**Background**

We lease cleaning equipment to solar farms by the season. Dust costs our customers yield, and water is scarce. We need a waterless robot that runs along a row of tilted solar modules, one module high, and brushes the glass. Seasonal crews carry the units between farms and handle them roughly.

**Goals**

- Clean a row of up to 350 m, out and back, once a day at 14 m/min or more.
- Leave no unswept strip over 5 mm on aligned modules.
- Run 3 hours from full charge. The rows have no power supply.
- Two people lift it on or off anywhere along the row: 45 kg at most.
- Change the brush at the depot in 15 minutes with hand tools.
- Emergency stops within reach at the lower end. Gaps between driven wheels and body: 5 mm at most.

**Constraints**

- Modules: 1,650 x 992 x 40 mm, landscape, tilted 22 degrees. Frame: top lip 12 mm, bottom flange 30 x 2 mm. Joints: gaps to 20 mm, steps to 5 mm in height and 10 mm along the slope.
- The rack ends 100 mm or more inside the modules' long edges. The site adds one rafter past the last module, of 40 mm profile with 8 mm slots. Modules may not be drilled.
- Size over everything: 1,650 x 550 mm, for our vans.
- Outdoors, -20 to 60 C, electrics IP55.
- Wind: suction of 2,400 Pa on its top; when parked, a 40 m/s gust along the row (300 N). It parks at least 50 mm clear of the last module.
- 300 a year. Build cost aim: 3,500 euros with its equipment for the row's ends.
- The maker is a small sheet-metal and machining shop. Its press brake folds 1,300 mm, and two fitters do all assembly.

# The design

**What the row asks of the robot**

The design mass is 33 kg. A rough sum of the groups gives 38 kg, so I use 38 where weight loads a part and 33 where weight helps.

- Down the slope: 38 x 9.81 x sin 22° = 140 N. Onto the track: 38 x 9.81 x cos 22° = 346 N.
- Suction: 2,400 Pa x 1.4 x 0.4 m = 1,344 N, less 300 N of weight, leaves 1,044 N. It pulls at the body's middle, 118 mm uphill of the hooks' middle, so the upper hook takes about 650 N and the lower 395 N.
- Gust along the row: 300 N, taken as if one end held it all.

**Spanning the module without loading the glass**

1. *The robot lies across the row and rolls on the module frames.* Tracks on the glass would load the cells and grind dust in. Four 100 mm wheels bear on the 12 mm frame lips; the glass lies 1 mm lower.

2. *One roller sweeps the full height.* Two shorter rollers need a bearing between them, which leaves an unswept strip. The bristles are 964 mm long over 968 mm between the lips, so 2 mm stays unswept at each edge. The roller is 110 mm across and its tips bend 4 mm on the glass.

3. *The motors sit beyond the upper edge of the module.* Over the roller only about 48 mm is free under the deck, and the gearboxes are 52 mm across. The upper housing therefore grows to 313 mm and the body to 1,400 x 400 mm.

4. *The frame is two 30 x 60 mm slotted aluminium rails and four 10 mm cross plates.* A welded frame would need straightening and machining. Here the plates set the spacing, and the slots take covers, handles and control box anywhere. One end plate serves both ends.

**Keeping both ends level with each other**

5. *One travel motor drives all four wheels.* A motor at each end costs a second gearbox, driver and encoder, and the two must be kept in step. Instead a 12 mm stainless shaft joins the ends, and a toothed belt at each end turns the left wheel. Half the rated torque twists the 858 mm shaft by 2,650 x 858 / (77,000 x 2,036) = 0.0145 rad, or 0.7 mm at the tread. The cost aim decides this.

6. *Travel force.* 40 W at 3,000 rpm is 0.127 N m. Through 60:1, at an efficiency of about 70%, that gives 50 rpm and 5.3 N m: 106 N at the treads, 215 N peak.
   - Level running takes about 30 N: 15 N from the brush (0.8 N m / 0.055 m) and the rest rolling drag.
   - A 5 mm step in height adds 173 N x tan(arccos 45/50) = 84 N.
   - The jaw coupling is rated 12 N m against a peak of 10.8 N m.

7. *Brush drive.* 30 W at 3,000 rpm through 10:1 gives 300 rpm and, after some 15% of losses, 0.8 N m. Both roller bearings slide in slots, 6 mm down and 2 mm up, to follow bristle wear. A double universal joint takes up the offset, so the motor stays put.

**Holding on to the slope and in the wind**

8. *Four guide wheels bear on the upper frame edge and two run free below.* With four, three still bear while one crosses a gap. The lower pair has 12 mm of play for modules offset by 10 mm.

9. *A steel hook at each end reaches 25 mm under the frame and runs 25 mm below it.* Ballast would break the mass limit.
   - Hook: 650 N x 35.5 mm / (156 x 3² / 6) = 99 MPa.
   - Its carrier, at the lower row of screw holes: 650 N x 33 mm / 142 mm³ = 151 MPa.
   - Both are mild steel of 235 MPa.
   - Three screws free each hook, so the robot lifts off anywhere.

**Turning back and parking**

10. *Short rails continue the frame at both ends.* In the bay the brush's axis passes the module's edge by 5 mm. The rails stand on shoes clamped to the frame's flange, so nothing is drilled. The dock is also screwed to the extra rafter.

11. *Two independent checks find the end.* Ramps lift sprung arms that trip inductive switches, and rubber buffers stop the robot. Four optical sensors look about 90 mm ahead of the wheels. They allow 30 mm without track, since a joint may be 20 mm wide. Stopping from 262 mm/s in 17 mm takes about 77 N, which the tyres can grip.

12. *A sprung bolt at each end locks the robot in the dock without power.* Each is rated 1,000 N sideways. It drops behind a 4 mm steel tab, which sees 300 x 33 / (50 x 4² / 6) = 74 MPa. Keels under the dock rails leave the hooks 3 mm, so a gust cannot lift the bolts out of their 12 mm overlap.

**Energy without a supply**

13. *A 25 W panel on the deck charges a 25.6 V, 10 Ah battery.* Charging contacts in the dock would still need a supply there. A 700 m run takes 45 min x 67 W = 50 Wh, and parked hours about 21 Wh with the sensors switched off. I expect 84 Wh from the panel on a day with 4.5 sun hours.

14. *Cables.* Moulded leads plug into seven M12 sockets under the control box, no two alike, and run beside the rails. None crosses a moving joint.

**Making 300 a year**

- Covers, trays and control box: 1.5 mm 5052 aluminium, laser cut, folded, white powder. Moulds this long would not pay back at 300 a year. The deck cover is 1,165 mm long, within the press brake.
- Cross plates: 6061, laser blanks with milled rail seats. All edge threads lie square to the edge, for one jig.
- Axles and journals: 303 stainless, turned from both ends.
- Tyres: polyurethane moulded onto the hubs, keyed by a shallow channel.
- Hooks, carriers and stops: mild steel, laser cut, folded, powder coated.
- Dock and bay: 6063 box tube, sawn and welded to the shoes.
- Bought: motors, belts, bearings, bristle coil, sensors, locks, battery, charger, buttons, panel.

**Assembly and service**

1. Build each end plate on the bench with axles, wheels, plain pulley and tyre fenders.
2. Load the slot nuts; fit the line shaft to the middle plate; screw the rails to it and add the end plates.
3. Fit locks, wheel guards, roller bearings, belts and roller.
4. Add the motor plate, then each motor on its adapter.
5. Fit upper tray, deck, guide carriers, lower tray, upper cover, hooks and handles.
6. Mount the control box, plug in the leads, connect the battery, close the lid.
7. Clamp dock and bay to the row, roll the robot on, fit the stops.

For a brush change the robot comes off the row, because the 1,002 mm core does not pass between the track rails. With the hooks off too, since they reach under the roller's ends, two screws release it between its bearings. Two screws also free each motor with its half of the coupling or its universal joint.

**Check against the brief**

The model lacks three things that are called for below before release: the fenders' outer lips, the joint ramps and the wind alarm.

- Speed: met, 15.7 m/min.
- 350 m row out and back: met on paper, 71 of 84 Wh; the panel's yield is to be tested. Dull days draw on the battery, which covers 256 / 71 = 3.6 of them without any sun; how many follow each other on site is to be asked of the buyer.
- Unswept strip: met, 2 mm. It can reach 12 mm for a short way at a joint offset by 10 mm.
- 3 hours: met in mild weather, 256 Wh / 67 W = 3.8 h; in hard frost, when the cells give less, to be tested.
- 45 kg: met at 33 kg, and at the heavier estimate of 38.
- Brush in 15 minutes: to be tested.
- Stops within reach: met, two on the lower end face.
- Wheel gap: met, 4 mm between tread and guard. Behind the guard the rail's rounded edge stands 5.5 mm from the tread, so the guard's flange reaches 29 mm under the rail, which leaves 4.2 mm. Under the skirts the nip between tyre and track would lie open, so a fender of folded 1.5 mm sheet hangs under the end plate at each wheel, with a window that leaves the tread about 4 mm. Its lips push fingers off the track before and behind the tyre, as the robot runs both ways. They run 7 mm above the track, which clears a 5 mm step, and stay over 20 mm from the sensors' line of sight. From outside a fingertip can still reach the nip under the end plate, where about 46 mm lie open between guide carrier and fender lip. Before release each fender needs a further lip there, close beside the tyre and as high above the track as the others.
- Joint steps: to be tested at 5 mm in height; missed on paper at 10 mm along the slope. The tyres keep the robot from turning, so one guide wheel lifts the whole slope load. That asks about 30 + 140 x tan(arccos 28/38) = 158 N for a moment, and up to 84 N more where a height step meets it; the tyres grip about 346 x 0.45 = 155 N. Before release a shallow ramp for such joints must be added, to lead the guide wheels over the offset; it adds cost and fitting time along the row. Its length, and a hold on the frame without drilling and clear of the hooks, are still to be worked out.
- No drilling: met. The shoes reach 60 mm under the module and the hooks 25 mm, clear of the rack at 100 mm.
- Size: met, about 1,470 x 484 mm over knob, guide carrier and handles.
- Suction: met as a steady load, 151 of 235 MPa. In mid-row the robot lifts 25 mm before the hooks catch; that jolt must be worked out before release, and hooks and carriers thickened if they would yield.
- Gust when parked: met. Missed in mid-row: only tyre grip holds the robot there, so a 300 N gust would push it along. Before release it needs a wind alarm that calls it to the dock, and bars a start, while the tyres still hold; the limit, still to be worked out, must allow for suction, the joint steps and 22 min for the way back.
- Parking clearance: met, 58 mm from the handles. Low sun along the row still throws a shadow on the last module.
- -20 to 60 C: to be tested. A heating film warms the cells in frost; near 60 C charging pauses. Sun heats the box above the air, so its temperature and the hours left for charging are still to be worked out, as is the film's share of the panel's 25 W.
- IP55: to be tested.
- Rough handling: to be tested, with knocks on guide carriers and hooks.
- 300 a year with two fitters: not shown; the assembly hours must be worked out.
- Cost: not costed; parts and hours must be priced before release. The single travel motor, shared end plates, standard profile and lack of large moulds serve it.

design.py (build123d, millimetres) builds the pieces and their assembly, and ends with product, the parts list, where each made piece names the folder of its shop programs. Part 1 of 4:

FILE: design.py
"""Waterless solar panel cleaning robot for rows one module high, standing on a tilted module table.

Robot frame: x along the row, y up the slope from the lower end face, z normal to the glass, zero on the deck.
End frame (cross plates and all on them): x across, y as the robot's z, z outward from the end plate's inner face.
"""
from math import asin, atan2, cos, degrees, hypot, pi, radians, sin, tan

from build123d import *


# ---- Body
TILT, DECK_HEIGHT = 22, 700
WIDTH, LENGTH, DEPTH = 400, 1400, 140
SHEET, PLATE, STRAP = 1.5, 10, 3  # covers, cross plates, steel brackets; inside bend radius = thickness
SEAM, CORNER_GAP = 0.4, 0.3
COVER_PLAY = 0.3  # a side, over rails and trays: powder and bends need it
SKIRT, ARCH_DEPTH, ARCH_LENGTH = 72, 56, 100
NOSE_LENGTH, NOSE_SEAM = 70, 78
COVER_JOINT, LAP, LAP_HALF, LAP_RISE, LAP_ANGLE, LAP_ROOT = 1165, 14, 190, 2, 15, 10  # the upper cover laps over the deck like a roof tile
HANDLE_Y, HANDLE_PITCH, HANDLE_RISE, HANDLE_BAR, HANDLE_W, HANDLE_SEAT = (98, 1310), 120, 42, 8, 20, 10
SKIRT_SCREW_Y = 696
JOINT_SCREW_Y = 1120
TRAY_SCREW_Y, TRAY_SCREW_Z = (16, 56), -76
TRAY_TOP, TRAY_EAR = TRAY_SCREW_Z + 10, 4  # the lower tray slides out downhill; its ears close the ways for its sides
STOP_X, STOP_Z, STOP_D = 110, -24, 40
CELL, CELL_T, CELL_GAP, CELLS_Y, PANEL_W, PANEL_L, PANEL_T = 156, 0.4, 2, 900, 350, 496, 2
RIBBON_W, RIBBON_T = 2, 0.2
TAPE_W, TAPE_T, TAPE_PITCH = 19, 1, 164  # foam tape under the charging panel
JUNCTION = (132, 676)  # lead-out of the charging panel
CLEAR = {3: 3.4, 4: 4.5, 5: 5.5, 6: 6.6, 8: 8.5}
PITCH = {3: 0.5, 4: 0.7, 5: 0.8, 6: 1, 8: 1.25}
CLINCH_HOLE, STANDOFF_HOLE, BUTTON_HOLE = {5: 6.4, 6: 8.7}, 4.2, 22.3

# ---- Module table: 60-cell module, 1650 x 992 x 40, in landscape
MODULE_L, MODULE_W, MODULE_H, MODULE_LIP, MODULE_SEAL = 1650, 992, 40, 12, 2
MODULE_X, MODULE_Y, MODULE_Z, GLASS_STEP = -95, 86, -155, 1
MODULE_WALL, MODULE_HEAD, MODULE_FLANGE = 2, 7, 30  # the frame's section
RUN_OFF, RACK, RACK_Y, RACK_CLAMP_Y = 190, 40, (200, 960), (240, 845)
ROW_MIDDLE = MODULE_X + MODULE_L / 2
OVERRUN = 100  # to the buffer; the limit switch trips at 62, and the robot creeps the rest

# ---- Dock at the right end of the row, turn-back bay at the left: welded rails on shoes that are clamped to the module's frame
DOCK_CLEAR, DOCK_ROOM = 100, 3  # parked robot to module; hook to keel
PARKED = MODULE_X + MODULE_L + DOCK_CLEAR + WIDTH / 2
DOCK_END = PARKED - OVERRUN + RUN_OFF - MODULE_X
TRACK_W, TRACK_WALL, TRACK_GAP = 40, 3, 5
DOCK_L, DOCK_BAR_X, DOCK_BAR_L = DOCK_END - MODULE_X - MODULE_L, DOCK_END - TRACK_W / 2, MODULE_W - 2 * TRACK_W
DOCK_BAR_H, DOCK_SCREW_Y, DOCK_DRAIN_Y, DOCK_SCREW_WAY = 30, 355, 445, 12  # the bar lies under the bristles' tips
KEEL, KEEL_NOSE, KEEL_INSET = (-195, -115, 100), 3, 5  # its ramp and end, from the parked robot
SHOE, SHOE_T, SHOE_LAP, SHOE_PITCH, SHOE_SCREW_Y = (300, 60, 30), 4, 100, 125, 36  # its screws and its rib lie beyond the wind hook's reach
SHOE_CLAMP, SHOE_CLAMP_Y, SHOE_HEEL = (155, 35, 12), 12, 5
RIVET_NUT_D, RIVET_NUT_HEAD, RIVET_NUT_L = 9, 12, 14

# ---- Frame
RAIL_W, RAIL_H, RAIL_INSET = 30, 60, 5
SLOT_MOUTH, SLOT_LIP, SLOT_W, SLOT_WALL, SLOT_DEPTH, RAIL_BORE, RAIL_WEB = 8.2, 2.2, 16.5, 5.3, 9, 6.8, 2
RAIL_OUT = WIDTH / 2 - SHEET - COVER_PLAY
RAIL_X = RAIL_OUT - RAIL_W / 2
RAIL_Z = -SHEET - RAIL_H / 2
RAIL_IN, RAIL_UNDER = RAIL_X - RAIL_W / 2, RAIL_Z - RAIL_H / 2
SLOT_Z = (RAIL_Z + RAIL_W / 2, RAIL_Z - RAIL_W / 2)
HEAD_WAY = 10
EDGE_ROOM = 9  # module frame to end plate
LOWER_Y, UPPER_Y = MODULE_Y - EDGE_ROOM, MODULE_Y + MODULE_W + EDGE_ROOM
MIDDLE_Y, MOTOR_PLATE_U = 715, 100
PLATE_Y = (LOWER_Y - PLATE / 2, MIDDLE_Y + PLATE / 2, UPPER_Y + PLATE / 2, UPPER_Y + MOTOR_PLATE_U + PLATE / 2)
PLATE_TOP, PLATE_HALF, PLATE_LEDGE, NOTCH_RELIEF = -2, 197, 14, 10
EDGE_TAP, FLOOR_SCREW_X = 16, 170
CABLE_X, CABLE_HOLE, CLIP_RISE = 128, 32, 14  # a moulded M12 plug passes the grommets
CLIP_Y = (LOWER_Y + 50, 300, 900, UPPER_Y - 50)
LEAD_WAYS, LOOM_WAYS = [(4, 0, 0)], [(7, 4, 0), (4, -4, -4.5), (4, -4, 4.5)]  # diameter and place of each lead in the seals of the lower and the upper end plate
SEAL_TIGHT, SPLITTER, SPLITTER_AT = 1, (28, 44, 30), (70, -26)
END_SCREW_X, END_SCREW_Z, TRAY_RIM, ARM_SLOT = 120, -122, 30, (149, 191, 73, 99.5)

# ---- Travel drive
AXLE_X, WHEEL_D, WHEEL_W, RUNNING_EDGE = 135, 100, 50, 2
AXLE_Z = MODULE_Z + WHEEL_D / 2
RIM_D, RIM_BORE, WEB_W, TREAD_KEY = 88, 78, 20, 1
B6000, B6001 = (10, 26, 8), (12, 28, 8)  # bore, outside, width; both sealed (2RS)
SHAFT, SLIP, TIGHT, PILOT_PLAY, LEAD = 12, 0.02, 0.01, 0.04, 0.5
KEY_W, KEY_L, KEY_SUNK, KEY_ROOM = 4, 14, 2.5, 1.8  # DIN 6885
CENTRE = (1.5 * tan(pi / 6), 1.5)  # radius and depth of a 60 degree centre hole
CIRCLIP_GROOVE, CIRCLIP_T, GROOVE_W = {10: 9.6, 12: 11.5}, 1, 1.1  # DIN 471
PILOT_D, FLANGE_D, FLANGE_T, FLANGE_PCD, FLANGE_ANGLES = 38, 60, 6, 50, (30, 150, 270)
HOUSING_END, HOUSING_RIB, AXLE_COLLAR = PLATE + FLANGE_T, 24, 15
SPACER_BORE, SPACER_D, SPACER_L, AXLE_TIP = 12.2, 16.5, 2, 3.5
HUB_U = HOUSING_END + SPACER_L
WHEEL_U = -HUB_U - WEB_W / 2
BELT_PITCH, BELT_W, BELT_BACK, PULLEY_TEETH, IDLER_TEETH = 5, 15, 1.7, 30, 24  # HTD 5M
PULLEY_HUB, PULLEY_FACE, PULLEY_FLANGE = 7, 17, 1
PULLEY_L = PULLEY_HUB + PULLEY_FACE + 2 * PULLEY_FLANGE
BELT_U = HUB_U + PULLEY_HUB + PULLEY_FLANGE + PULLEY_FACE / 2
IDLER_RISE, IDLER_TRAVEL = 42, (-3, 6)  # takes up a belt of 700 mm
TEE_SLOT, TEE_TONGUE, TEE_W, TEE_HEAD, TEE_H = 8, 7.7, 13, 6, 10  # the idler's nut, DIN 508
COUPLING_D, COUPLING_HUB, COUPLING_JAW, COUPLING_U = 30, 15, 12, 48
DRIVE_END, MOTOR_HUB_END = COUPLING_U + COUPLING_HUB, COUPLING_U + 2 * COUPLING_HUB + COUPLING_JAW
COUPLING_KEY = 6.5  # middle of the key from the hub's back
SLEEVE_D, SLEEVE_L, SLEEVE_U, SLEEVE_KEY, SHAFT_GAP = 25, 40, -75, 10, 2
LINE_SHAFT_L = UPPER_Y - LOWER_Y + 2 * SLEEVE_U - SHAFT_GAP
KFL001, KFL002 = (SHAFT, 20, 38, 48), (15, 23, 42, 53)  # flange bearing units: bore, inner ring, housing, screw pitch
UNIT_HOLE, UNIT_WAY, UNIT_FOOT, UNIT_H, UNIT_RING, UNIT_SCREW = 7, 22, 6, 11, (1, 19), 15
GEARBOX_D, GEARBOX_PILOT, GEARBOX_PCD, MOTOR_D, MOTOR_L = 52, 32, 40, 48, 85
TRAVEL_GEARBOX_L, BRUSH_GEARBOX_L, BRAKE_L, ENCODER_L, MOTOR_LEAD = 70, 50, 16, 20, 70
RELEASE_D, RELEASE_RISE, RELEASE_L, RELEASE_HOLE = 14, 10, 26, 17  # the brake's hand release, which stands out of the upper end wall
MOTOR_U = MOTOR_PLATE_U + PLATE
GEARBOX_U = MOTOR_U + STRAP
ADAPTER, ADAPTER_SCREW_X, ADAPTER_DOWEL_Y, ADAPTER_SLOT = (100, GEARBOX_D), 38, 16, 2
MOTOR_WINDOW, IDLER_WINDOW = 44, (90, 46, -49)  # in the motor plate: for a gearbox's screws and coupling, and for a socket on the idler's pin

# ---- Nip guards over the running wheels, each with a sensor that looks at the track ahead
GUARD_GAP, GUARD_ANGLE, GUARD_FLANGE, GUARD_U, GUARD_SCREW_U = 4, 25, 29, (-98, -56, -2), (-68, -88)  # the shelf points at the axle
FENDER_HALF, FENDER_WINDOW, FENDER_LIP, FENDER_U, FENDER_SCREW_X = 58, 41, 8, (-66, -57, -1, 9.5), 30  # around each tyre; its lips run 7 mm above the track
EYE, EYE_R, EYE_U, EYE_SCREW_U, EYE_TAP, LENS_U, LENS_D = 12, 61.5, (-52, -8), (-14, -46), 6, -24, 5  # it sees the track 90 mm ahead of the wheel

# ---- Brush
BRUSH_D, BRUSH_ROWS, BRUSH_TWIST, BRUSH_U = 110, 18, 180, -23
CORE_D, CORE_BORE, CORE_U, CORE_HOLE, CORE_SEAT, CORE_SEAT_L, CRADLE_L = 30, 22, -4, CLEAR[6], 24, 20, 18
CORE_L, BRISTLE_L = UPPER_Y - LOWER_Y + 2 * CORE_U, UPPER_Y - LOWER_Y + 2 * BRUSH_U
PLUG_U, PLUG_PLAY, PLUG_TAP, NECK_U, JOURNAL_NECK, CRADLE_SCREW_U = -21, 0.05, 15, -3, 19, -13
BRUSH_ROOM, COIL_BACK, COIL_SCREW_U, CRADLE_FLAT = 8, 3, -34, 1.3
BRUSH_SET = (-6, 2)  # both bearings slide in slots: the bristles' bite is set, and followed up as they wear
SET_Z, SET_L = AXLE_Z + sum(BRUSH_SET) / 2, BRUSH_SET[1] - BRUSH_SET[0]
NUT_PLATE = (76, 44)
SCREW_SLEEVE_D, SCREW_SLEEVE_L = 12, 65  # bring the heads of the upper bearing's screws out from under the deck, to a spanner from above
CARDAN_D, CARDAN_BOOT, CARDAN_L, CARDAN_BORE_L, CARDAN_U = 22, 28, 74, 15, 32  # double universal joint, DIN 808: 6 mm of offset bend it by 13 degrees
CARDAN_KEY_L, CARDAN_KEY = 10, 7
JOURNAL_END = CARDAN_U + CARDAN_BORE_L - 1

# ---- Guide wheels and wind hooks
GUIDE_X, GUIDE_D, GUIDE_W, GUIDE_EDGE = 125, 76, 22, 3
CARRIER_W, CARRIER_U, CARRIER_Z, CARRIER_LIP = 290, 127, -155, 28
LIP_SCREW_PITCH, LIP_SCREW_Z = 112, -175
GUIDE_INNER_X = 40  # four wheels on the upper edge: three bear while one crosses a gap
GUIDE_HUB_D, GUIDE_RIB, GUIDE_SPAN, GUIDE_PLAY, GUIDE_SLOT = 66, 22, 21, 12, 18
GUIDE_U = GUIDE_D / 2 - EDGE_ROOM
RING_BORE, RING_L = 10.2, GUIDE_SPAN - 2 * B6000[2]  # between the inner rings
PIN_COLLAR, PIN_FLATS, PIN_NECK, PIN_NECK_L, PIN_TIP, PIN_HEX, PIN_HEX_L = 16, 13, 14, 3, 3, 8, 7
GUIDE_PIN, IDLER_PIN = (8, 15, 10, 0), (6, 15, BELT_U - GUIDE_SPAN / 2 - PLATE, PIN_HEX_L)  # thread, its length, stand-off, hexagon
GUIDE_Z = CARRIER_Z - STRAP - GUIDE_PIN[2] - GUIDE_SPAN / 2
EAR_X, EAR_TOP, EAR_SCREWS, EAR_ROOM = (40, 100), -104, ((56, -131), (84, -131), (70, -114)), 6
HOOK_ROOM = 25  # under the frame: passes a step of 20 mm and a bridge kinked by 19 degrees, of which the tyre fenders allow 7 mm and 7 degrees
HOOK_W, HOOK_BAR, HOOK_REACH, HOOK_SLOPE = 156, (250, 20), 25, 30
WING_L, WING_ANGLE, WING_U = 22, 25, 8  # flared ends of the toe
CHEEK_U, CHEEK_PLAY, HANGER_U, HANGER_NOSE, HANGER_PLAY = (14, 58, 112), 0.6, (36, 50), 10, 0.5  # front, end of the bend, heel
CHEEK_X = HOOK_W / 2 + STRAP

# ---- End sensing
PIVOT, ARM_SWING = (68, -127), 12
ARM_WHEEL, ARM_TAIL, ARM_FLAG, ARM_STOP, ARM_BOSS = (102, -33), 66, 84, 25, 9
FEELER_D, SHOULDER, SHOULDER_L, END_PLAY = 26, 6, 12, 0.2
ARM_U = MOTOR_PLATE_U - (SHOULDER_L + STRAP) / 2
BUSH_D, BUSH_FLANGE, BUSH_SPIGOT, BUSH_TIGHT, RUN_PLAY = 9, 13, 1.4, 0.05, 0.1
DOWEL, DOWEL_L, SWITCH_D, SWITCH_L, SWITCH_GAP = 6, 20, 8, 45, 1
SWITCH_X = PIVOT[0] + 1.5  # the tail covers its face at rest, leaves it after 6 degrees, and stands 6 mm clear at the 10 that the ramp gives
SPRING_D, SPRING_WIRE, SPRING_COILS, SPRING_FREE, SPRING_FITTED, TAIL_HALF = 6, 0.6, 36, 32, 40, 6
SPRING_PIN, SPRING_PIN_L, SPRING_NECK, SPRING_NECK_L = 4, 16, 2.8, 1.4  # DIN 1469
ARM_EYE = (TAIL_HALF - 3, ARM_TAIL, 2.5)  # takes the spring's hook
ANCHOR_X = PIVOT[0] + TAIL_HALF + SPRING_FITTED + SPRING_PIN / 2
FEELER_U = ARM_U - SHOULDER_L / 2
BUFFER_D, BUFFER_L, BUFFER_STUD = 20, 5, 18
BUFFER_X = GUIDE_X + GUIDE_D / 2 + OVERRUN + BUFFER_L
STOP_BASE_Z = MODULE_Z - MODULE_H
RAMP_X, RAMP_RISE, STOP_T, STOP_SCREW_X, STOP_SCREW_U = (216, 255, 290), (13, 40), 4, (224, 275), -EDGE_ROOM - TRACK_W / 2
TAB_W, TAB_TOP = 50, -153

# ---- Parking locks: at each end a solenoid's bolt drops behind the tab of one of the dock's stops
LOCK_W, LOCK_BACK, LOCK_H, LOCK_Z, LOCK_SCREW_X, LOCK_SCREW_Z, LOCK_TAP, LOCK_LEAD = 24, 13, 72, -138, 4, (6, 64), 10, 56
BOLT_D, BOLT_OUT, BOLT_IN, BOLT_STROKE, BOLT_PLAY, BOLT_WAY = 10, 27, 35, 15, 2, 13
PLUNGER_D, BOLT_GUIDE = 12, 20  # the plunger stops at both ends of its room
LOCK_X = BUFFER_X - OVERRUN + STOP_T + BOLT_PLAY + BOLT_D / 2

# ---- Control box
BOX_W, BOX_Y, BOX_H, BOX_LEAN, LID_RIM = 340, (178, 575), 93, 12, 24
BOX_FOOT, BOX_SCREW_Y = 26, (245, 528)
BUTTON_X, BUTTON_Z = (70, 127), 24
ANTENNA_X, ANTENNA_Z, ANTENNA_L, ANTENNA_LEAN, ANTENNA_OUT, ANTENNA_HOLE = -113, 50, 155, 16, 23, 6.5
FLOOR_Z, GASKET_T, SQUEEZE, LID_PLAY = 3, 8, 2.4, 2
LAND_W, GASKET_INSET = 16, 7  # the walls end in a flange, and the gasket's rim lies on its flat
WALL_TOP = BOX_H - SHEET - GASKET_T + SQUEEZE
BOX_FLOOR = FLOOR_Z + SHEET
LID_W = BOX_W + 2 * (LID_PLAY + SHEET)
LID_Y = (155, BOX_Y[1] + LID_PLAY + SHEET)
LID_SCREW_Y, LID_PIN_Z, LID_PIN, LID_PIN_L, LID_EYE = (225, 505), 76, 5, 8, (6, 8)
POST_L, POST_FLATS, POST_TAP, LID_LEDGE, LID_LEDGE_END = 70, 8, 16, 192, 25
PORTS = {"travel": (100, 540), "brush": (-132, 540), "panel": (132, 540), "encoder": (68, 540), "upper": (-100, 540), "lower": (116, 510),
         "stop": (-68, 540)}  # M12 sockets in the floor, no two of which take the same plug
PORT_HOLE, PORT_WAY, PORT_IN, PORT_OUT, PLUG_IN, PLUG_L = 16.3, 27, 10, 14, 8, 38
MAIN_SWITCH, VENT_X, VENT_Z, VENT_HOLE = (270, 42), 0, 40, 12.3
BATTERY, BATTERY_AT, POLE_Y, POLE_Z, POLE_L = (200, 130, 62), (-50, 282), 45, 45, 8
PAD_T, PAD_SQUEEZE, PAD_W, PAD_Y = 6, 2, 20, 50
CLAMP_PLAY, CLAMP_W, CLAMP_ARM, CLAMP_TAB, CLAMP_FOOT = 0.5, 70, 40, 16, 22
BATTERY_Z = BOX_FLOOR + PAD_T - PAD_SQUEEZE
CLAMP_STUDS = (44, BATTERY[1] + 2 * (CLAMP_PLAY + SHEET + 13))  # pitch in x and y
CHARGER, CHARGER_AT = (60, 84, 28), (121, 435)
RADIO, RADIO_AT = (60, 70, 25), (-121, 435)
FUSE, FUSE_AT = (22, 30, 26), (98, 322)
LUG, LUG_T = 9, 2  # fixing lugs of these three
BOARD, BOARD_CORNER, BOARD_AT, BOARD_HOLES, STANDOFF_L = (150, 120, 1.6), 3, (0, 445), (70, 110), 8
SOCKETS = {"travel": (48, 51), "upper": (20, 51), "stop": (-14, 51), "brush": (-51, 51), "supply": (52, -51), "front": (31, -51), "battery": (15, -51),
           "encoder": (-13, -51), "lower": (-32, -51), "radio": (-52, -51)}  # on the board
BOARD_Z = FLOOR_Z + STANDOFF_L
STANDOFF_TAP = 4


# ---------------------------------------------------------------- sketches
def outline(points):
    """A flat face through corners (x, y) or (x, y, radius)."""
    corners, edges = [], []
    for before, here, after in zip(points[-1:] + points[:-1], points, points[1:] + points[:1]):
        p, r = Vector(*here[:2]), here[2] if len(here) > 2 else 0
        a, b = ((Vector(*q[:2]) - p).normalized() for q in (before, after))
        half = radians(a.get_angle(b)) / 2
        corners.append((p + a * (r / tan(half)), p + (a + b).normalized() * (r / sin(half) - r), p + b * (r / tan(half))) if r else (p,))
    for here, after in zip(corners, corners[1:] + corners[:1]):
        if len(here) > 1:
            edges.append(Edge.make_three_point_arc(*here))
        if (after[0] - here[-1]).length > 1e-6:
            edges.append(Edge.make_line(here[-1], after[0]))
    return Face(Wire(edges))


def mirrored(half):
    """Corners of the right half, completed about x = 0."""
    return half + [(-x, *rest) for x, *rest in reversed(half)]


def folded(line, t):
    """Section of a bent sheet that lies to the left of the line; every inside radius is t."""
    points = [Vector(*p) for p in line]
    ways = [(b - a).normalized() for a, b in zip(points, points[1:])]
    near, far = [], []
    for p, a, b in zip(points, ways[:1] + ways, ways + ways[-1:]):
        q = p + Vector(-a.Y - b.Y, a.X + b.X) * (t / (1 + a.dot(b)))
        turn = a.cross(b).Z
        radii = (0, 0) if abs(turn) < 1e-9 else (2 * t, t) if turn > 0 else (t, 2 * t)
        near.append((p.X, p.Y, radii[0]))
        far.append((q.X, q.Y, radii[1]))
    return outline(near + far[::-1])


def across(face, x0, x1, mode=Mode.ADD):
    """Extrudes a section drawn in (y, z) from x0 to x1."""
    extrude(Plane.YZ.offset(x0) * face, x1 - x0, dir=(1, 0, 0), mode=mode)


def along(face, y0, y1, mode=Mode.ADD):
    """Extrudes a section drawn in (x, z) from y0 to y1."""
    extrude(Plane.XZ.offset(-y0) * face, y1 - y0, dir=(0, 1, 0), mode=mode)


def upward(face, z0, z1, mode=Mode.ADD):
    """Extrudes a section drawn in (x, y) from z0 to z1."""
    extrude(Plane.XY.offset(z0) * face, z1 - z0, dir=(0, 0, 1), mode=mode)


def spun(points, mode=Mode.ADD):
    """Revolves a profile of (radius, z) about z."""
    revolve(Plane.XZ * outline(points), Axis.Z, mode=mode)


def oblong(x0, x1, y0, y1, r=0):
    return outline([(x0, y0, r), (x1, y0, r), (x1, y1, r), (x0, y1, r)])


def disc(d, x=0, y=0):
    return Pos(x, y) * Face(Wire.make_circle(d / 2))


def polar(r, angle, about=(0, 0)):
    return about[0] + r * cos(radians(angle)), about[1] + r * sin(radians(angle))


def hexagon(flats):
    return outline([polar(flats / 2 / cos(pi / 6), 60 * k) for k in range(6)])


def both(*xs):
    return [side * x for side in (1, -1) for x in xs]


def grid(pitch_x, pitch_y, about):
    return [(about[0] + x, about[1] + y) for x in both(pitch_x / 2) for y in both(pitch_y / 2)]


def lugs(size, about=(0, 0)):
    return [(about[0], about[1] + y) for y in both(size[1] / 2 + LUG)]


def front_wall(z):
    """Where the control box's leaning front is at height z."""
    return BOX_Y[0] - z * tan(radians(BOX_LEAN))


CUT = Mode.SUBTRACT
HANDLE_FEET = [y + dy for y in HANDLE_Y for dy in (-HANDLE_PITCH / 2, HANDLE_PITCH / 2)]
SKIRT_SCREWS = [(SKIRT_SCREW_Y, SLOT_Z[0]), (SKIRT_SCREW_Y, SLOT_Z[1]), (JOINT_SCREW_Y, SLOT_Z[0])]
BOX_STUDS = grid(*CLAMP_STUDS, BATTERY_AT) + lugs(CHARGER, CHARGER_AT) + lugs(RADIO, RADIO_AT) + lugs(FUSE, FUSE_AT)
BOARD_SCREWS = [(k * BOARD_HOLES[0], y) for k in (-1, 0, 1) for y in both(BOARD_HOLES[1] / 2)]
BEARING_BORES = [(x, AXLE_Z) for x in (-AXLE_X, AXLE_X)]
FLANGE_HOLES = [polar(FLANGE_PCD / 2, a) for a in FLANGE_ANGLES]
GEARBOX_HOLES = [polar(GEARBOX_PCD / 2, 45 + 90 * k) for k in range(4)]
MOTOR_AXES = [(-AXLE_X, AXLE_Z), (0, AXLE_Z)]  # travel, brush
ADAPTER_HOLES = [(x + dx, z) for x, z in MOTOR_AXES for dx in both(ADAPTER_SCREW_X)]
ADAPTER_DOWELS = [(dx - AXLE_X, AXLE_Z + ADAPTER_DOWEL_Y) for dx in both(ADAPTER_SCREW_X)]
SPLITTER_HOLES = [(SPLITTER_AT[0] + dx, SPLITTER_AT[1]) for _, dx in lugs(SPLITTER)]
STEADY_HOLES = [(-AXLE_X + x, AXLE_Z) for x in both(KFL001[3] / 2)]
UNIT_HOLES = [(x, 0) for x in both(KFL002[3] / 2)]
PLATE_SLOTS = [(0, AXLE_Z + IDLER_RISE + sum(IDLER_TRAVEL) / 2, IDLER_TRAVEL[1] - IDLER_TRAVEL[0] + TEE_W, TEE_SLOT),
               *[(x, SET_Z, SET_L, UNIT_HOLE) for x, _ in UNIT_HOLES]]  # x, z, between centres, width
LOCK_HOLES = [(x, LOCK_Z + z) for x in both(LOCK_X + LOCK_SCREW_X) for z in LOCK_SCREW_Z]  # on both sides: the dock may be at either end of a row
LOCK_TAPS = [(x, z) for x in both(LOCK_SCREW_X) for z in LOCK_SCREW_Z]
EAR_HOLES = [(side * x, z) for side in both(1) for x, z in EAR_SCREWS]
LIP_HOLES = [(k * LIP_SCREW_PITCH, LIP_SCREW_Z) for k in (-1, 0, 1)]
FENDER_TAPS = [side * AXLE_X + x for side in both(1) for x in both(FENDER_SCREW_X)]  # in the end plate's lower edge
PIVOT_HOLES = [(x, PIVOT[1]) for x in both(PIVOT[0])]
SWITCH_HOLES = [(x, PIVOT[1] + ARM_FLAG) for x in both(SWITCH_X)]
DOWEL_HOLES = [(x, PIVOT[1] + ARM_STOP) for x in both(PIVOT[0])]
ANCHOR_HOLES = [(x, PIVOT[1] + ARM_TAIL) for x in both(ANCHOR_X)]
BUTTON_PLACES = [Pos(x, front_wall(BUTTON_Z), BUTTON_Z) * Rot(90 + BOX_LEAN, 0, 0) for x in BUTTON_X]
SHELVES = [Pos(s * AXLE_X, AXLE_Z) * Rot(0, 0, s * GUARD_ANGLE) * Pos(s * EYE_R, 0) for s in both(1)]  # under each track sensor


# ---------------------------------------------------------------- covers
def make_deck_cover():
    half, zone = WIDTH / 2, 2 * SHEET
    arch = (LOWER_Y + ARCH_LENGTH, UPPER_Y - ARCH_LENGTH)
    with BuildPart() as cover:
        along(folded([(half, -DEPTH), (half, 0), (-half, 0), (-half, -DEPTH)], SHEET), 0, COVER_JOINT)
        across(outline([(NOSE_LENGTH, -DEPTH - 1), (NOSE_LENGTH, -ARCH_DEPTH, 2), (arch[0], -ARCH_DEPTH, 2), (arch[0], -SKIRT, 2), (arch[1], -SKIRT, 2),
                        (arch[1], -ARCH_DEPTH, 2), (COVER_JOINT, -ARCH_DEPTH), (COVER_JOINT, -DEPTH - 1)]), -half, half, CUT)
        across(oblong(0, zone, -zone, 0), -half, half, CUT)
        across(folded([(2 * zone, 0), (0, 0), (0, -2 * zone)], SHEET), zone - half, half - zone)
        wall, way = half - SHEET - CORNER_GAP, RAIL_OUT - TRAY_EAR
        along(outline(mirrored([(way, -NOSE_SEAM), (way, TRAY_TOP + SEAM), (wall, TRAY_TOP + SEAM), (wall, -zone)])), 0, SHEET)
        for x in both(STOP_X):
            along(disc(BUTTON_HOLE, x, STOP_Z), 0, SHEET, CUT)
        for y, z in SKIRT_SCREWS + [(y, SLOT_Z[0]) for y in HANDLE_FEET[:2]]:
            across(disc(CLEAR[6], y, z), -half, half, CUT)
        for y in TRAY_SCREW_Y:
            across(disc(CLEAR[5], y, TRAY_SCREW_Z), -half, half, CUT)
        with BuildSketch():
            with Locations([(x, y) for x in both(RAIL_X) for y in BOX_SCREW_Y]):
                Circle(CLEAR[6] / 2)
            with Locations(list(PORTS.values())):
                Circle(PORT_WAY / 2)
            with Locations(JUNCTION):
                RectangleRounded(44, 34, 4)
        extrude(amount=-SHEET, mode=CUT)
    return cover.part


def make_upper_cover():
    """Slides off uphill; its sides reach forward to the end plate, so that belt, idler and brush bearing then lie open. Its joggled tongue sheds the rain onto the deck."""
    half, zone, root = WIDTH / 2, 2 * SHEET, COVER_JOINT + LAP_ROOT
    with BuildPart() as cover:
        along(folded([(half, -DEPTH), (half, 0), (-half, 0), (-half, -DEPTH)], SHEET), UPPER_Y, LENGTH)
        across(oblong(UPPER_Y, COVER_JOINT + SEAM, -ARCH_DEPTH - SEAM, 0), -half, half, CUT)
        across(oblong(COVER_JOINT, root + zone, -zone, 0), *sorted(both(LAP_HALF + SHEET)), CUT)  # bend reliefs, over the rails
        across(folded([(root + 2 * zone, 0), (root, 0), (root - LAP_RISE / tan(radians(LAP_ANGLE)), LAP_RISE), (COVER_JOINT - LAP, LAP_RISE)], SHEET), -LAP_HALF, LAP_HALF)
        across(oblong(LENGTH - zone, LENGTH, -zone, 0), -half, half, CUT)
        across(folded([(LENGTH, -2 * zone), (LENGTH, 0), (LENGTH - 2 * zone, 0)], SHEET), zone - half, half - zone)
        along(oblong(*both(half - SHEET - CORNER_GAP), -DEPTH, -zone), LENGTH - SHEET, LENGTH)
        for y in HANDLE_FEET[2:]:
            across(disc(CLEAR[6], y, SLOT_Z[0]), -half, half, CUT)
        for x in both(END_SCREW_X):
            along(disc(CLEAR[5], x, END_SCREW_Z), LENGTH - SHEET, LENGTH, CUT)
        along(disc(RELEASE_HOLE, AXLE_X, AXLE_Z + RELEASE_RISE), LENGTH - SHEET, LENGTH, CUT)
    return cover.part


def make_lower_tray():
    half, zone, top = RAIL_OUT, 2 * SHEET, TRAY_TOP
    back, wall, ear, seam = LOWER_Y - PLATE, half - CORNER_GAP, half - TRAY_EAR + SEAM, -NOSE_SEAM - SEAM
    with BuildPart() as tray:
        along(folded([(-half, top), (-half, -DEPTH), (half, -DEPTH), (half, top)], SHEET), zone, back - 1)
        across(oblong(back - EAR_ROOM, back, -DEPTH, zone + 6 - DEPTH), -half, half, CUT)  # room for the guide carrier
        across(folded([(0, 2 * zone - DEPTH), (0, -DEPTH), (2 * zone, -DEPTH)], SHEET), zone - half, half - zone)
        along(outline(mirrored([(wall, zone - DEPTH), (wall, top), (ear, top), (ear, seam)])), 0, SHEET)
        for y in TRAY_SCREW_Y:
            across(disc(CLINCH_HOLE[5], y, TRAY_SCREW_Z), -half, half, CUT)
        for x in both(FLOOR_SCREW_X):  # drains
            upward(disc(6, x, 12), -DEPTH, SHEET - DEPTH, CUT)
        for x in both(LOCK_X):  # for the parking bolt, open so that the tray slides out
            upward(oblong(x - BOLT_WAY / 2, x + BOLT_WAY / 2, LOWER_Y - GUIDE_U - BOLT_WAY / 2, LOWER_Y, BOLT_WAY / 2), -DEPTH, SHEET - DEPTH, CUT)
    return tray.part


def make_upper_tray():
    half, zone, top = RAIL_OUT, 2 * SHEET, TRAY_RIM - DEPTH
    start, end = UPPER_Y + PLATE + EAR_ROOM, LENGTH - SHEET
    with BuildPart() as tray:
        along(folded([(-half, top), (-half, -DEPTH), (half, -DEPTH), (half, top)], SHEET), start, end - zone)
        for side in both(1):  # for the sensing arms
            upward(oblong(side * ARM_SLOT[0], side * ARM_SLOT[1], UPPER_Y + ARM_SLOT[2], UPPER_Y + ARM_SLOT[3], 1), -DEPTH, SHEET - DEPTH, CUT)
        for x in both(LOCK_X):  # for the parking bolt
            upward(disc(BOLT_WAY, x, UPPER_Y + GUIDE_U), -DEPTH, SHEET - DEPTH, CUT)
        across(folded([(end - 2 * zone, -DEPTH), (end, -DEPTH), (end, top)], SHEET), zone - half, half - zone)
        for x in both(END_SCREW_X):
            along(disc(CLINCH_HOLE[5], x, END_SCREW_Z), end - SHEET, end, CUT)
        for x in both(FLOOR_SCREW_X):
            upward(disc(CLEAR[5], x, PLATE_Y[3]), -DEPTH, SHEET - DEPTH, CUT)
        for x in both(PIVOT[0]):  # drains
            upward(disc(6, x, PLATE_Y[3] + 10), -DEPTH, SHEET - DEPTH, CUT)
    return tray.part


def nip_guard(side):
    """Shuts the wedge between tyre and rail: its shelf stands square to the tread, too close for a finger to be drawn in."""
    (far, middle, near), axle = GUARD_U, (AXLE_X, AXLE_Z)
    knee = polar((RAIL_OUT - AXLE_X) / cos(radians(GUARD_ANGLE)), GUARD_ANGLE, axle)
    flange = [(RAIL_OUT, RAIL_UNDER), (RAIL_OUT - GUARD_FLANGE, RAIL_UNDER)]
    with BuildPart() as guard:
        upward(folded([polar(WHEEL_D / 2 + GUARD_GAP, GUARD_ANGLE, axle), knee] + flange, SHEET), middle, near)
        upward(folded([(RAIL_OUT, knee[1] + 2 * SHEET)] + flange, SHEET), far, middle)
        for u in GUARD_SCREW_U:
            along(disc(CLEAR[6], RAIL_X, u), RAIL_UNDER - SHEET, RAIL_UNDER, CUT)
        for d, u in [(CLEAR[3], u) for u in EYE_SCREW_U] + [(LENS_D + 1, LENS_U)]:
            with Locations(SHELVES[0] * Pos(0, 0, u)):
                Cylinder(d / 2, 4 * SHEET, rotation=(90, 0, 0), mode=CUT)
        if side < 0:
            mirror(about=Plane.YZ, mode=Mode.REPLACE)
    return guard.part


def make_right_nip_guard():
    return nip_guard(1)


def make_left_nip_guard():
    return nip_guard(-1)


def make_tyre_fender():
    """Pushes fingers off the track before and behind the tyre, which stands in its window; it hangs under the end plate's lower edge."""
    half, zone, (far, inner, outer, near) = FENDER_HALF, 2 * SHEET, FENDER_U
    with BuildPart() as fender:
        upward(folded([(half, -FENDER_LIP), (half, 0), (-half, 0), (-half, -FENDER_LIP)], SHEET), far + zone, near)
        across(folded([(-FENDER_LIP, far), (0, far), (0, far + 2 * zone)], SHEET), zone - half, half - zone)
        along(oblong(*both(FENDER_WINDOW), inner, outer, 2), -SHEET, 0, CUT)
        for x in both(FENDER_SCREW_X):
            along(disc(CLEAR[4], x, PLATE / 2), -SHEET, 0, CUT)
    return fender.part


# ---------------------------------------------------------------- frame
def tee_slot():
    """Half of a profile's slot 8, as (across, deep)."""
    mouth, wide = SLOT_MOUTH / 2, SLOT_W / 2
    return [(mouth, 0), (mouth, SLOT_LIP), (wide, SLOT_LIP), (wide, SLOT_WALL), (wide - (SLOT_DEPTH - SLOT_WALL), SLOT_DEPTH)]


def rail_section():
    """Slotted profile 30 x 60."""
    w, h, wide = RAIL_W / 2, RAIL_H / 2, SLOT_W / 2
    slot, cell = [(*corner, 0.5) for corner in tee_slot()], h - w
    side = [(w - deep, cell + y, r) for y, deep, r in reversed(mirrored(slot))]
    quarter = side + [(w, h, 2)] + [(x, h - deep, r) for x, deep, r in slot]
    waist = cell - wide - RAIL_WEB
    room = [(w - SLOT_LIP, waist, 0.5), (9, waist, 0.5), (9 - (SLOT_DEPTH - waist), SLOT_DEPTH, 0.5)]
    whole = lambda q: mirrored([(x, -y, r) for x, y, r in reversed(q)] + q)
    return outline(whole(quarter)).cut(outline(whole(room)), disc(RAIL_BORE, 0, cell), disc(RAIL_BORE, 0, -cell)).face()


def make_side_rail():
    with BuildPart() as rail:
        along(rail_section(), RAIL_INSET, LENGTH - RAIL_INSET)
        for y in PLATE_Y:
            for z in SLOT_Z:
                across(disc(CLEAR[5], y, z - RAIL_Z), -RAIL_W / 2, RAIL_W / 2, CUT)
                across(disc(HEAD_WAY, y, z - RAIL_Z), RAIL_W / 2 - SLOT_DEPTH, RAIL_W / 2, CUT)
    return rail.part


def cross_plate(lower_edge):
    """What all cross plates share: faces and ledges for the rails, tapped edges, two cable ways."""
    right = [(lower_edge[-1][0], RAIL_UNDER), (RAIL_IN, RAIL_UNDER), (RAIL_IN, PLATE_TOP)]
    upward(outline(lower_edge + mirrored(right)), 0, PLATE)
    for side in both(1):
        upward(disc(NOTCH_RELIEF, side * RAIL_IN, RAIL_UNDER), 0, PLATE, CUT)
        upward(disc(CABLE_HOLE, side * CABLE_X, RAIL_Z), 0, PLATE, CUT)
    for z in SLOT_Z:
        across(disc(5, z, PLATE / 2), RAIL_IN - EDGE_TAP, RAIL_IN, CUT)
        across(disc(5, z, PLATE / 2), -RAIL_IN, EDGE_TAP - RAIL_IN, CUT)


def lead_ins(places, d, face=PLATE):
    """Chamfers the mouths of bores in a plate's outer face."""
    with Locations([(x, y, face - LEAD / 2) for x, y in places]):
        Cone(d / 2, d / 2 + LEAD, LEAD, mode=CUT)


def make_end_plate():
    with BuildPart() as plate:
        cross_plate([(-PLATE_HALF, -DEPTH, 3), (PLATE_HALF, -DEPTH, 3)])
        with BuildSketch():
            with Locations(BEARING_BORES):
                Circle(PILOT_D / 2)
                with Locations(FLANGE_HOLES):
                    Circle(2.5)
            with Locations(EAR_HOLES + LOCK_HOLES):
                Circle(CLEAR[5] / 2)
            with Locations(SPLITTER_HOLES):
                Circle(2)
            for x, z, length, width in PLATE_SLOTS + [(0, SET_Z, SET_L, UNIT_WAY)]:
                with Locations((x, z)):
                    SlotCenterToCenter(length, width, rotation=90)
        extrude(amount=PLATE, mode=CUT)
        lead_ins(BEARING_BORES, PILOT_D)
        for x in FENDER_TAPS:
            along(disc(4, x, PLATE / 2), -DEPTH, EDGE_TAP - DEPTH, CUT)
    return plate.part


def make_middle_plate():
    half, ledge, foot = RAIL_X + 5, RAIL_UNDER - PLATE_LEDGE, AXLE_Z - 22
    leg = (-AXLE_X - 36, -AXLE_X + 36)
    with BuildPart() as plate:
        cross_plate([(-half, ledge, 3), (leg[0], ledge, 5), (leg[0], foot, 10), (leg[1], foot, 10), (leg[1], ledge, 10), (half, ledge, 3)])
        with BuildSketch():
            with Locations((0, AXLE_Z)):
                Circle(BRUSH_D / 2 + BRUSH_ROOM)
            with Locations((-AXLE_X, foot)):  # open below, so that the line shaft drops out
                SlotCenterToCenter(2 * (AXLE_Z - foot), UNIT_WAY, rotation=90)
            with Locations(STEADY_HOLES):
                Circle(3)
        extrude(amount=PLATE, mode=CUT)
    return plate.part


def make_motor_plate():
    half, foot = RAIL_X + 5, SHEET - DEPTH
    with BuildPart() as plate:
        cross_plate([(-half, foot, 3), (half, foot, 3)])
        with BuildSketch():
            with Locations(MOTOR_AXES):
                RectangleRounded(MOTOR_WINDOW, MOTOR_WINDOW, 6)
            for holes, d in ((PIVOT_HOLES, 5), (ADAPTER_HOLES, 6), (SWITCH_HOLES, SWITCH_D), (DOWEL_HOLES + ADAPTER_DOWELS, DOWEL), (ANCHOR_HOLES, SPRING_PIN)):
                with Locations(holes):
                    Circle(d / 2)
            with Locations((0, IDLER_WINDOW[2])):
                RectangleRounded(*IDLER_WINDOW[:2], 10)
        extrude(amount=PLATE, mode=CUT)
        for x in both(FLOOR_SCREW_X):
            along(disc(5, x, PLATE / 2), foot, foot + EDGE_TAP, CUT)
    return plate.part


# ---------------------------------------------------------------- travel drive
def keyseat(z, length=KEY_L):
    """Seat for a parallel key in a 12 mm shaft along z, facing +y."""
    along(oblong(-KEY_W / 2, KEY_W / 2, z - length / 2, z + length / 2, KEY_W / 2), SHAFT / 2 - KEY_SUNK, SHAFT, CUT)


def keyway(z0, z1):
    upward(oblong(-KEY_W / 2, KEY_W / 2, 0, SHAFT / 2 + KEY_ROOM), z0, z1, CUT)


def circlip_groove(d, z, way):
    """Groove whose near flank is at z."""
    r = CIRCLIP_GROOVE[d] / 2
    spun([(r, z), (d, z), (d, z + way * GROOVE_W), (r, z + way * GROOVE_W)], CUT)


def axle_profile(z0, z1):
    r, seat, collar, inner = (SHAFT - SLIP) / 2, (SHAFT + TIGHT) / 2, AXLE_COLLAR / 2, HOUSING_END - B6001[2]
    return [(0, z0 + CENTRE[1]), (CENTRE[0], z0), (r - LEAD, z0), (r, z0 + LEAD), (r, -HUB_U), (seat, -HOUSING_END), (seat, -inner), (collar, -inner),
            (collar, inner), (seat, inner), (seat, HOUSING_END), (r, HUB_U), (r, z1 - LEAD), (r - LEAD, z1), (CENTRE[0], z1), (0, z1 - CENTRE[1])]


WHEEL_CLIP_U, PULLEY_CLIP_U = -HUB_U - WEB_W - END_PLAY, HUB_U + PULLEY_L + END_PLAY
STUB_ENDS, STUB_KEYS = (WHEEL_CLIP_U - AXLE_TIP, PULLEY_CLIP_U + AXLE_TIP), (WHEEL_U, HUB_U + PULLEY_L / 2)
DRIVE_ENDS, DRIVE_KEYS = (SLEEVE_U + SHAFT_GAP / 2, DRIVE_END), (*STUB_KEYS, SLEEVE_U + SLEEVE_KEY, COUPLING_U + COUPLING_KEY)
CORE_BOLTS, COIL_SCREWS = (both(CORE_L / 2 + u - CORE_U) for u in (CRADLE_SCREW_U, COIL_SCREW_U))
LINE_SHAFT_KEYS = both(LINE_SHAFT_L / 2 + SHAFT_GAP / 2 - SLEEVE_KEY)


def axle(ends, keys):
    with BuildPart() as shaft:
        spun(axle_profile(*ends))
        circlip_groove(SHAFT, WHEEL_CLIP_U, -1)
        circlip_groove(SHAFT, PULLEY_CLIP_U, 1)
        for z in keys:
            keyseat(z)
    return shaft.part


def make_stub_axle():
    return axle(STUB_ENDS, STUB_KEYS)


def make_drive_axle():
    return axle(DRIVE_ENDS, DRIVE_KEYS)


def make_line_shaft():
    with BuildPart() as shaft:
        Cylinder(SHAFT / 2, LINE_SHAFT_L)
        for z in LINE_SHAFT_KEYS:
            keyseat(z)
    return shaft.part


def ring_profile(bore, d, z0, z1, lead=LEAD):
    """A ring with a lead-in at each mouth and its outer edges broken."""
    a, b = bore / 2, d / 2
    return [(a, z0 + lead), (a + lead, z0), (b - lead, z0), (b, z0 + lead), (b, z1 - lead), (b - lead, z1), (a + lead, z1), (a, z1 - lead)]


def make_shaft_sleeve():
    with BuildPart() as sleeve:
        spun(ring_profile(SHAFT + SLIP, SLEEVE_D, -SLEEVE_L / 2, SLEEVE_L / 2))
        keyway(-SLEEVE_L / 2, SLEEVE_L / 2)
        for z in both(SLEEVE_KEY):
            along(disc(4, 0, z), 0, SLEEVE_D, CUT)
    return sleeve.part


def make_spacer():
    return tube(SPACER_BORE, SPACER_D, 0, SPACER_L)


def housing_outside(z0):
    pilot, flange = (PILOT_D - PILOT_PLAY) / 2, FLANGE_D / 2
    return [(pilot - 1, z0), (pilot, z0 + 1), (pilot, PLATE), (flange, PLATE), (flange, HOUSING_END - LEAD), (flange - LEAD, HOUSING_END)]


def flange_holes():
    for x, y in FLANGE_HOLES:
        upward(disc(CLEAR[5], x, y), PLATE, HOUSING_END, CUT)


def axle_housing_bore():
    seat, floor = (B6001[1] - TIGHT) / 2, HOUSING_END - B6001[2]
    side = [(seat + LEAD, HOUSING_END), (seat, HOUSING_END - LEAD), (seat, floor), (HOUSING_RIB / 2, floor)]
    return side + [(r, -z) for r, z in reversed(side)]


def make_axle_housing():
    with BuildPart() as housing:
        spun(housing_outside(-HOUSING_END) + axle_housing_bore())
        flange_holes()
    return housing.part


def tread_seat(d, w):
    """Rim of a hub, with the shallow channel that keys the tread on."""
    r, land = d / 2, w / 2 - 4
    return [(r, -w / 2), (r, -land), (r - TREAD_KEY, TREAD_KEY * 2 - land), (r - TREAD_KEY, land - TREAD_KEY * 2), (r, land), (r, w / 2)]


def wheel_recess():
    bore, rim, web, side = SHAFT / 2, RIM_BORE / 2, WEB_W / 2, WHEEL_W / 2
    return [(rim + 1, side), (rim, side - 1), (rim, web, 2), (bore + LEAD, web), (bore, web - LEAD)]


def make_wheel_hub():
    with BuildPart() as hub:
        spun(tread_seat(RIM_D, WHEEL_W) + wheel_recess() + [(r, -z, *rest) for r, z, *rest in reversed(wheel_recess())])
        keyway(-WEB_W / 2, WEB_W / 2)
    return hub.part


def tyre(d, seat_d, w, edge):
    with BuildPart() as tread:
        spun(tread_seat(seat_d, w) + [(d / 2, w / 2, edge), (d / 2, -w / 2, edge)])
    return tread.part


def make_running_tyre():
    return tyre(WHEEL_D, RIM_D, WHEEL_W, RUNNING_EDGE)


# ---------------------------------------------------------------- brush
def make_bearing_nut_plate():
    """Clamps a brush bearing in the end plate's slots, and shuts them against the dust."""
    with BuildPart() as plate:
        with BuildSketch():
            RectangleRounded(*NUT_PLATE, 6)
            Circle(CORE_D / 2 + 1, mode=CUT)
            with Locations(UNIT_HOLES):
                Circle(CLINCH_HOLE[6] / 2, mode=CUT)
        extrude(amount=STRAP)
    return plate.part


def make_screw_sleeve():
    return tube(UNIT_HOLE, SCREW_SLEEVE_D, 0, SCREW_SLEEVE_L)


def make_motor_adapter():
    """Two screws from behind free a motor with its half of the coupling; the travel motor finds its place again on two dowels."""
    with BuildPart() as adapter:
        with BuildSketch():
            RectangleRounded(*ADAPTER, 6)
            Circle(GEARBOX_PILOT / 2, mode=CUT)
            with Locations(GEARBOX_HOLES):
                Circle(CLEAR[5] / 2, mode=CUT)
            with Locations([(x, 0) for x in both(ADAPTER_SCREW_X)]):
                Circle(CLEAR[6] / 2, mode=CUT)
            with Locations((ADAPTER_SCREW_X, ADAPTER_DOWEL_Y)):
                Circle((DOWEL + SLIP) / 2, mode=CUT)
            with Locations((-ADAPTER_SCREW_X, ADAPTER_DOWEL_Y)):
                SlotCenterToCenter(ADAPTER_SLOT, DOWEL + PILOT_PLAY, mode=CUT)
        extrude(amount=STRAP)
        lead_ins([(0, 0)], GEARBOX_PILOT, STRAP)
    return adapter.part


def make_brush_core():
    """Each end is a half shell that one screw draws onto the journal, so the roller drops out between its bearings."""
    with BuildPart() as core:
        Cylinder(CORE_D / 2, CORE_L)
        Cylinder(CORE_BORE / 2, CORE_L, mode=CUT)
        seat, floor, end = CORE_SEAT / 2, CORE_L / 2 - CORE_SEAT_L, CORE_L / 2
        for s in both(1):  # reamed seats for the journals
            spun([(0, s * (floor - seat / tan(radians(59)))), (seat, s * floor), (seat, s * (end - LEAD)), (seat + LEAD, s * end), (0, s * end)], CUT)
            upward(oblong(-CORE_D, CORE_D, 0, CORE_D), *sorted((s * (end - CRADLE_L), s * end)), CUT)
            upward(oblong(-CORE_D, CORE_D, -CORE_D, CRADLE_FLAT - CORE_D / 2), *sorted((s * (end - CRADLE_L), s * end)), CUT)  # flat under the screw's head
        for z in CORE_BOLTS:
            along(disc(CORE_HOLE, 0, z), -CORE_D, 0, CUT)
        for z in COIL_SCREWS:
            along(disc(4, 0, z), 0, CORE_D, CUT)
    return core.part


def journal_profile():
    plug, neck, seat, r = (CORE_SEAT - PLUG_PLAY) / 2, JOURNAL_NECK / 2, (KFL002[0] - SLIP) / 2, (SHAFT - SLIP) / 2
    shoulder, step = PLATE + UNIT_RING[0], PLATE + UNIT_RING[1] + 2
    return [(0, PLUG_U), (plug - 1, PLUG_U), (plug, PLUG_U + 1), (plug, NECK_U), (neck, NECK_U, 1), (neck, shoulder), (seat, shoulder), (seat, step - LEAD), (seat - LEAD, step),
            (r, step, 0.8), (r, JOURNAL_END - LEAD), (r - LEAD, JOURNAL_END), (CENTRE[0], JOURNAL_END), (0, JOURNAL_END - CENTRE[1])]


JOURNAL_KEY = CARDAN_U + CARDAN_KEY


def make_brush_journal():
    with BuildPart() as journal:
        spun(journal_profile())
        keyseat(JOURNAL_KEY, CARDAN_KEY_L)
        along(disc(6, 0, CRADLE_SCREW_U), -CORE_D, PLUG_TAP - CORE_SEAT / 2, CUT)
    return journal.part

# ---------------------------------------------------------------- guide wheels, wind hooks
def make_guide_carrier():
    half, under, zone = CARRIER_W / 2, CARRIER_Z - STRAP, 2 * STRAP
    with BuildPart() as carrier:
        across(folded([(EAR_TOP, PLATE + STRAP), (CARRIER_Z, PLATE + STRAP), (CARRIER_Z, CARRIER_U), (CARRIER_Z - CARRIER_LIP, CARRIER_U)], STRAP), -half, half)
        for x0, x1 in ((-half - 9, -EAR_X[1]), (-EAR_X[0], EAR_X[0]), (EAR_X[1], half + 9)):
            upward(oblong(x0, x1, -DEPTH - 1, 0, 4), PLATE, PLATE + STRAP, CUT)
        for x, y in EAR_HOLES:
            upward(disc(CLINCH_HOLE[5], x, y), PLATE, PLATE + STRAP, CUT)
        for x, y in LIP_HOLES:
            upward(disc(CLEAR[5], x, y), CARRIER_U - zone, CARRIER_U, CUT)
        r = CLEAR[8] / 2
        for x in both(GUIDE_X, GUIDE_INNER_X):
            along(oblong(x - r, x + r, GUIDE_U - r, GUIDE_U + GUIDE_SLOT + r, r), under, CARRIER_Z, CUT)
        for s in both(1):  # for the hook's hangers
            along(oblong(s * (CHEEK_X - HANGER_PLAY), s * (CHEEK_X + STRAP + HANGER_PLAY), HANGER_U[0] - HANGER_NOSE - HANGER_PLAY, HANGER_U[1] + HANGER_PLAY, 0.5), under, CARRIER_Z, CUT)
    return carrier.part


def make_wind_hook():
    """A channel that hangs in the carrier by two noses and bears on it with its heels; the three screws in the lip only keep it from sliding out."""
    back, top, bottom = CARRIER_U - STRAP, LIP_SCREW_Z + HOOK_BAR[1] / 2, LIP_SCREW_Z - HOOK_BAR[1] / 2
    knee, sole, toe, half, zone = bottom - 4, STOP_BASE_Z - HOOK_ROOM - STRAP, -EDGE_ROOM - HOOK_REACH, HOOK_W / 2, 2 * STRAP
    line = [(top, back), (knee, back), (sole, back - (knee - sole) / tan(radians(HOOK_SLOPE))), (sole, toe)]
    (front, bend_end, heel), (neck, throat), shoulder, foot = CHEEK_U, HANGER_U, CARRIER_Z - STRAP - CHEEK_PLAY, sole + 2 * zone
    cheek = outline([(foot, front), (foot, bend_end), (foot + (heel - bend_end) * tan(radians(HOOK_SLOPE)), heel, 3), (shoulder, heel, 3), (shoulder, throat),
                     (CARRIER_Z, throat), (CARRIER_Z, throat + HANGER_NOSE, 2), (CARRIER_Z + HANGER_NOSE, throat + HANGER_NOSE, 2), (CARRIER_Z + HANGER_NOSE, neck, 2),
                     (shoulder, neck), (shoulder, front, 6)])
    with BuildPart() as hook:
        across(folded(line, STRAP), 0, half)
        upward(folded([(half - zone, sole), (half + zone, sole), (half + zone, foot)], STRAP), front, bend_end)
        across(cheek, CHEEK_X, CHEEK_X + STRAP)
        upward(folded([(half - zone, sole), (CHEEK_X, sole), polar(WING_L, -WING_ANGLE, (CHEEK_X, sole))], STRAP), toe, WING_U)
        mirror(about=Plane.YZ)
        upward(oblong(*both(HOOK_BAR[0] / 2), bottom, top, 3), back - STRAP, back)
        for x, y in LIP_HOLES:
            upward(disc(CLINCH_HOLE[5], x, y), back - STRAP, back, CUT)
    return hook.part


def bearing_pair_bore(width):
    """Two seats for 6000 bearings with a rib between them, from +z to -z."""
    seat, floor = (B6000[1] - TIGHT) / 2, GUIDE_SPAN / 2 - B6000[2]
    side = [(seat + LEAD, width / 2), (seat, width / 2 - LEAD), (seat, floor), (GUIDE_RIB / 2, floor)]
    return side + [(r, -z) for r, z in reversed(side)]


def make_guide_hub():
    with BuildPart() as hub:
        spun(tread_seat(GUIDE_HUB_D, GUIDE_W) + bearing_pair_bore(GUIDE_W))
    return hub.part


def make_distance_ring():
    return tube(RING_BORE, PIN_NECK, -RING_L / 2, RING_L / 2)


def make_guide_tyre():
    return tyre(GUIDE_D, GUIDE_HUB_D, GUIDE_W, GUIDE_EDGE)


def pin_profile(d, thread, stand, head):
    r, collar, neck, seat, tip = d / 2, PIN_COLLAR / 2, PIN_NECK / 2, (B6000[0] - TIGHT) / 2, stand + GUIDE_SPAN + PIN_TIP + head
    return [(0, -thread), (r - 1, -thread), (r, 1 - thread), (r, 0), (collar, 0), (collar, stand - PIN_NECK_L), (neck, stand - PIN_NECK_L), (neck, stand),
            (seat, stand), (seat, tip - LEAD), (seat - LEAD, tip), (0, tip)]


def make_guide_pin():
    stand = GUIDE_PIN[2]
    with BuildPart() as pin:
        spun(pin_profile(*GUIDE_PIN))
        circlip_groove(B6000[0], stand + GUIDE_SPAN, 1)
        for x in both(1):
            upward(oblong(x * PIN_FLATS / 2, x * PIN_COLLAR, -PIN_COLLAR, PIN_COLLAR), 0, stand, CUT)
    return pin.part


def make_idler_pin():
    """Screws into a nut that cannot turn in the slot: one spanner on its outer end frees and clamps it."""
    groove = IDLER_PIN[2] + GUIDE_SPAN
    with BuildPart() as pin:
        spun(pin_profile(*IDLER_PIN))
        circlip_groove(B6000[0], groove, 1)
        upward(disc(PIN_COLLAR).cut(hexagon(PIN_HEX)).face(), groove + PIN_TIP, groove + PIN_TIP + PIN_HEX_L, CUT)
    return pin.part


# ---------------------------------------------------------------- end sensing
def make_sensing_arm():
    x, y = ARM_WHEEL
    window = DOWEL + 4 * ARM_STOP * sin(radians(ARM_SWING / 4))  # the stop pin meets its rim at both ends of the swing
    with BuildPart() as arm:
        upward(outline([(-ARM_BOSS, -ARM_BOSS, ARM_BOSS), (x - 16, -ARM_BOSS, 4), (x - 7, y - 7, 6), (x + 7, y - 7, 6), (x + 7, y + 8, 6), (x - 7, 0, 8), (60, 0), (22, 4, 10), (13, 14, 8),
                        (13, ARM_STOP + 7, 6), (TAIL_HALF, ARM_STOP + 16, 6), (TAIL_HALF, ARM_FLAG + TAIL_HALF, 2), (-TAIL_HALF, ARM_FLAG + TAIL_HALF, 2), (-ARM_BOSS, ARM_STOP)]), 0, STRAP)
        with BuildSketch():
            Circle(BUSH_D / 2)
            with Locations(ARM_WHEEL):
                Circle(2.5)
            with Locations(polar(ARM_STOP, 90 - ARM_SWING / 2)):
                Circle(window / 2)
            with Locations(ARM_EYE[:2]):
                Circle(ARM_EYE[2] / 2)
        extrude(amount=STRAP, mode=CUT)
    return arm.part


def bush_profile():
    bore, r, flange = (SHOULDER + RUN_PLAY) / 2, (BUSH_D + BUSH_TIGHT) / 2, BUSH_FLANGE / 2
    z0, z1 = -BUSH_SPIGOT, (SHOULDER_L - END_PLAY - STRAP) / 2
    return [(bore, z0), (r - 0.3, z0), (r, z0 + 0.3), (r, 0), (flange, 0), (flange, z1), (bore, z1)]


def make_arm_bush():
    """One from each side: their flanges keep the arm between the screw's head and the plate."""
    with BuildPart() as bush:
        spun(bush_profile())
    return bush.part


def make_sensing_wheel():
    with BuildPart() as wheel:
        spun(ring_profile(SHOULDER + RUN_PLAY, FEELER_D, *sorted(both((SHOULDER_L - END_PLAY) / 2))))
    return wheel.part


def make_arm_spring():
    # The room that the tension spring takes when hooked in; its coils and hooks come from the coiler
    with BuildPart() as spring:
        upward(disc(SPRING_D), 0, SPRING_FITTED)
        upward(disc(SPRING_D - 2 * SPRING_WIRE), 0, SPRING_FITTED, CUT)
    return spring.part


# ---------------------------------------------------------------- the ends of the row
def stop_foot(buffer_u, rest):
    """What all stops share: a foot under the rail, and a tab that carries the buffer and holds the parking bolt. rest: the foot's further corners."""
    under, zone = STOP_BASE_Z - STOP_T, 2 * STOP_T
    base_u, root, ear, tab = -EDGE_ROOM - TRACK_W, BUFFER_X + STOP_T - zone, RUN_OFF - MODULE_X, (buffer_u - TAB_W / 2, buffer_u + TAB_W / 2)
    along(outline([(RAMP_X[0], base_u, 3), (ear, base_u, 3), (ear, tab[0] - zone, 3), (root, tab[0] - zone), (root, tab[1] + zone)] + rest), under, STOP_BASE_Z)
    upward(folded([(root - zone, under), (root + zone, under), (root + zone, TAB_TOP)], STOP_T), *tab)
    across(disc(CLEAR[6], GUIDE_Z, buffer_u), BUFFER_X, BUFFER_X + STOP_T, CUT)
    for x in STOP_SCREW_X:
        along(disc(CLEAR[6], x, STOP_SCREW_U), under, STOP_BASE_Z, CUT)
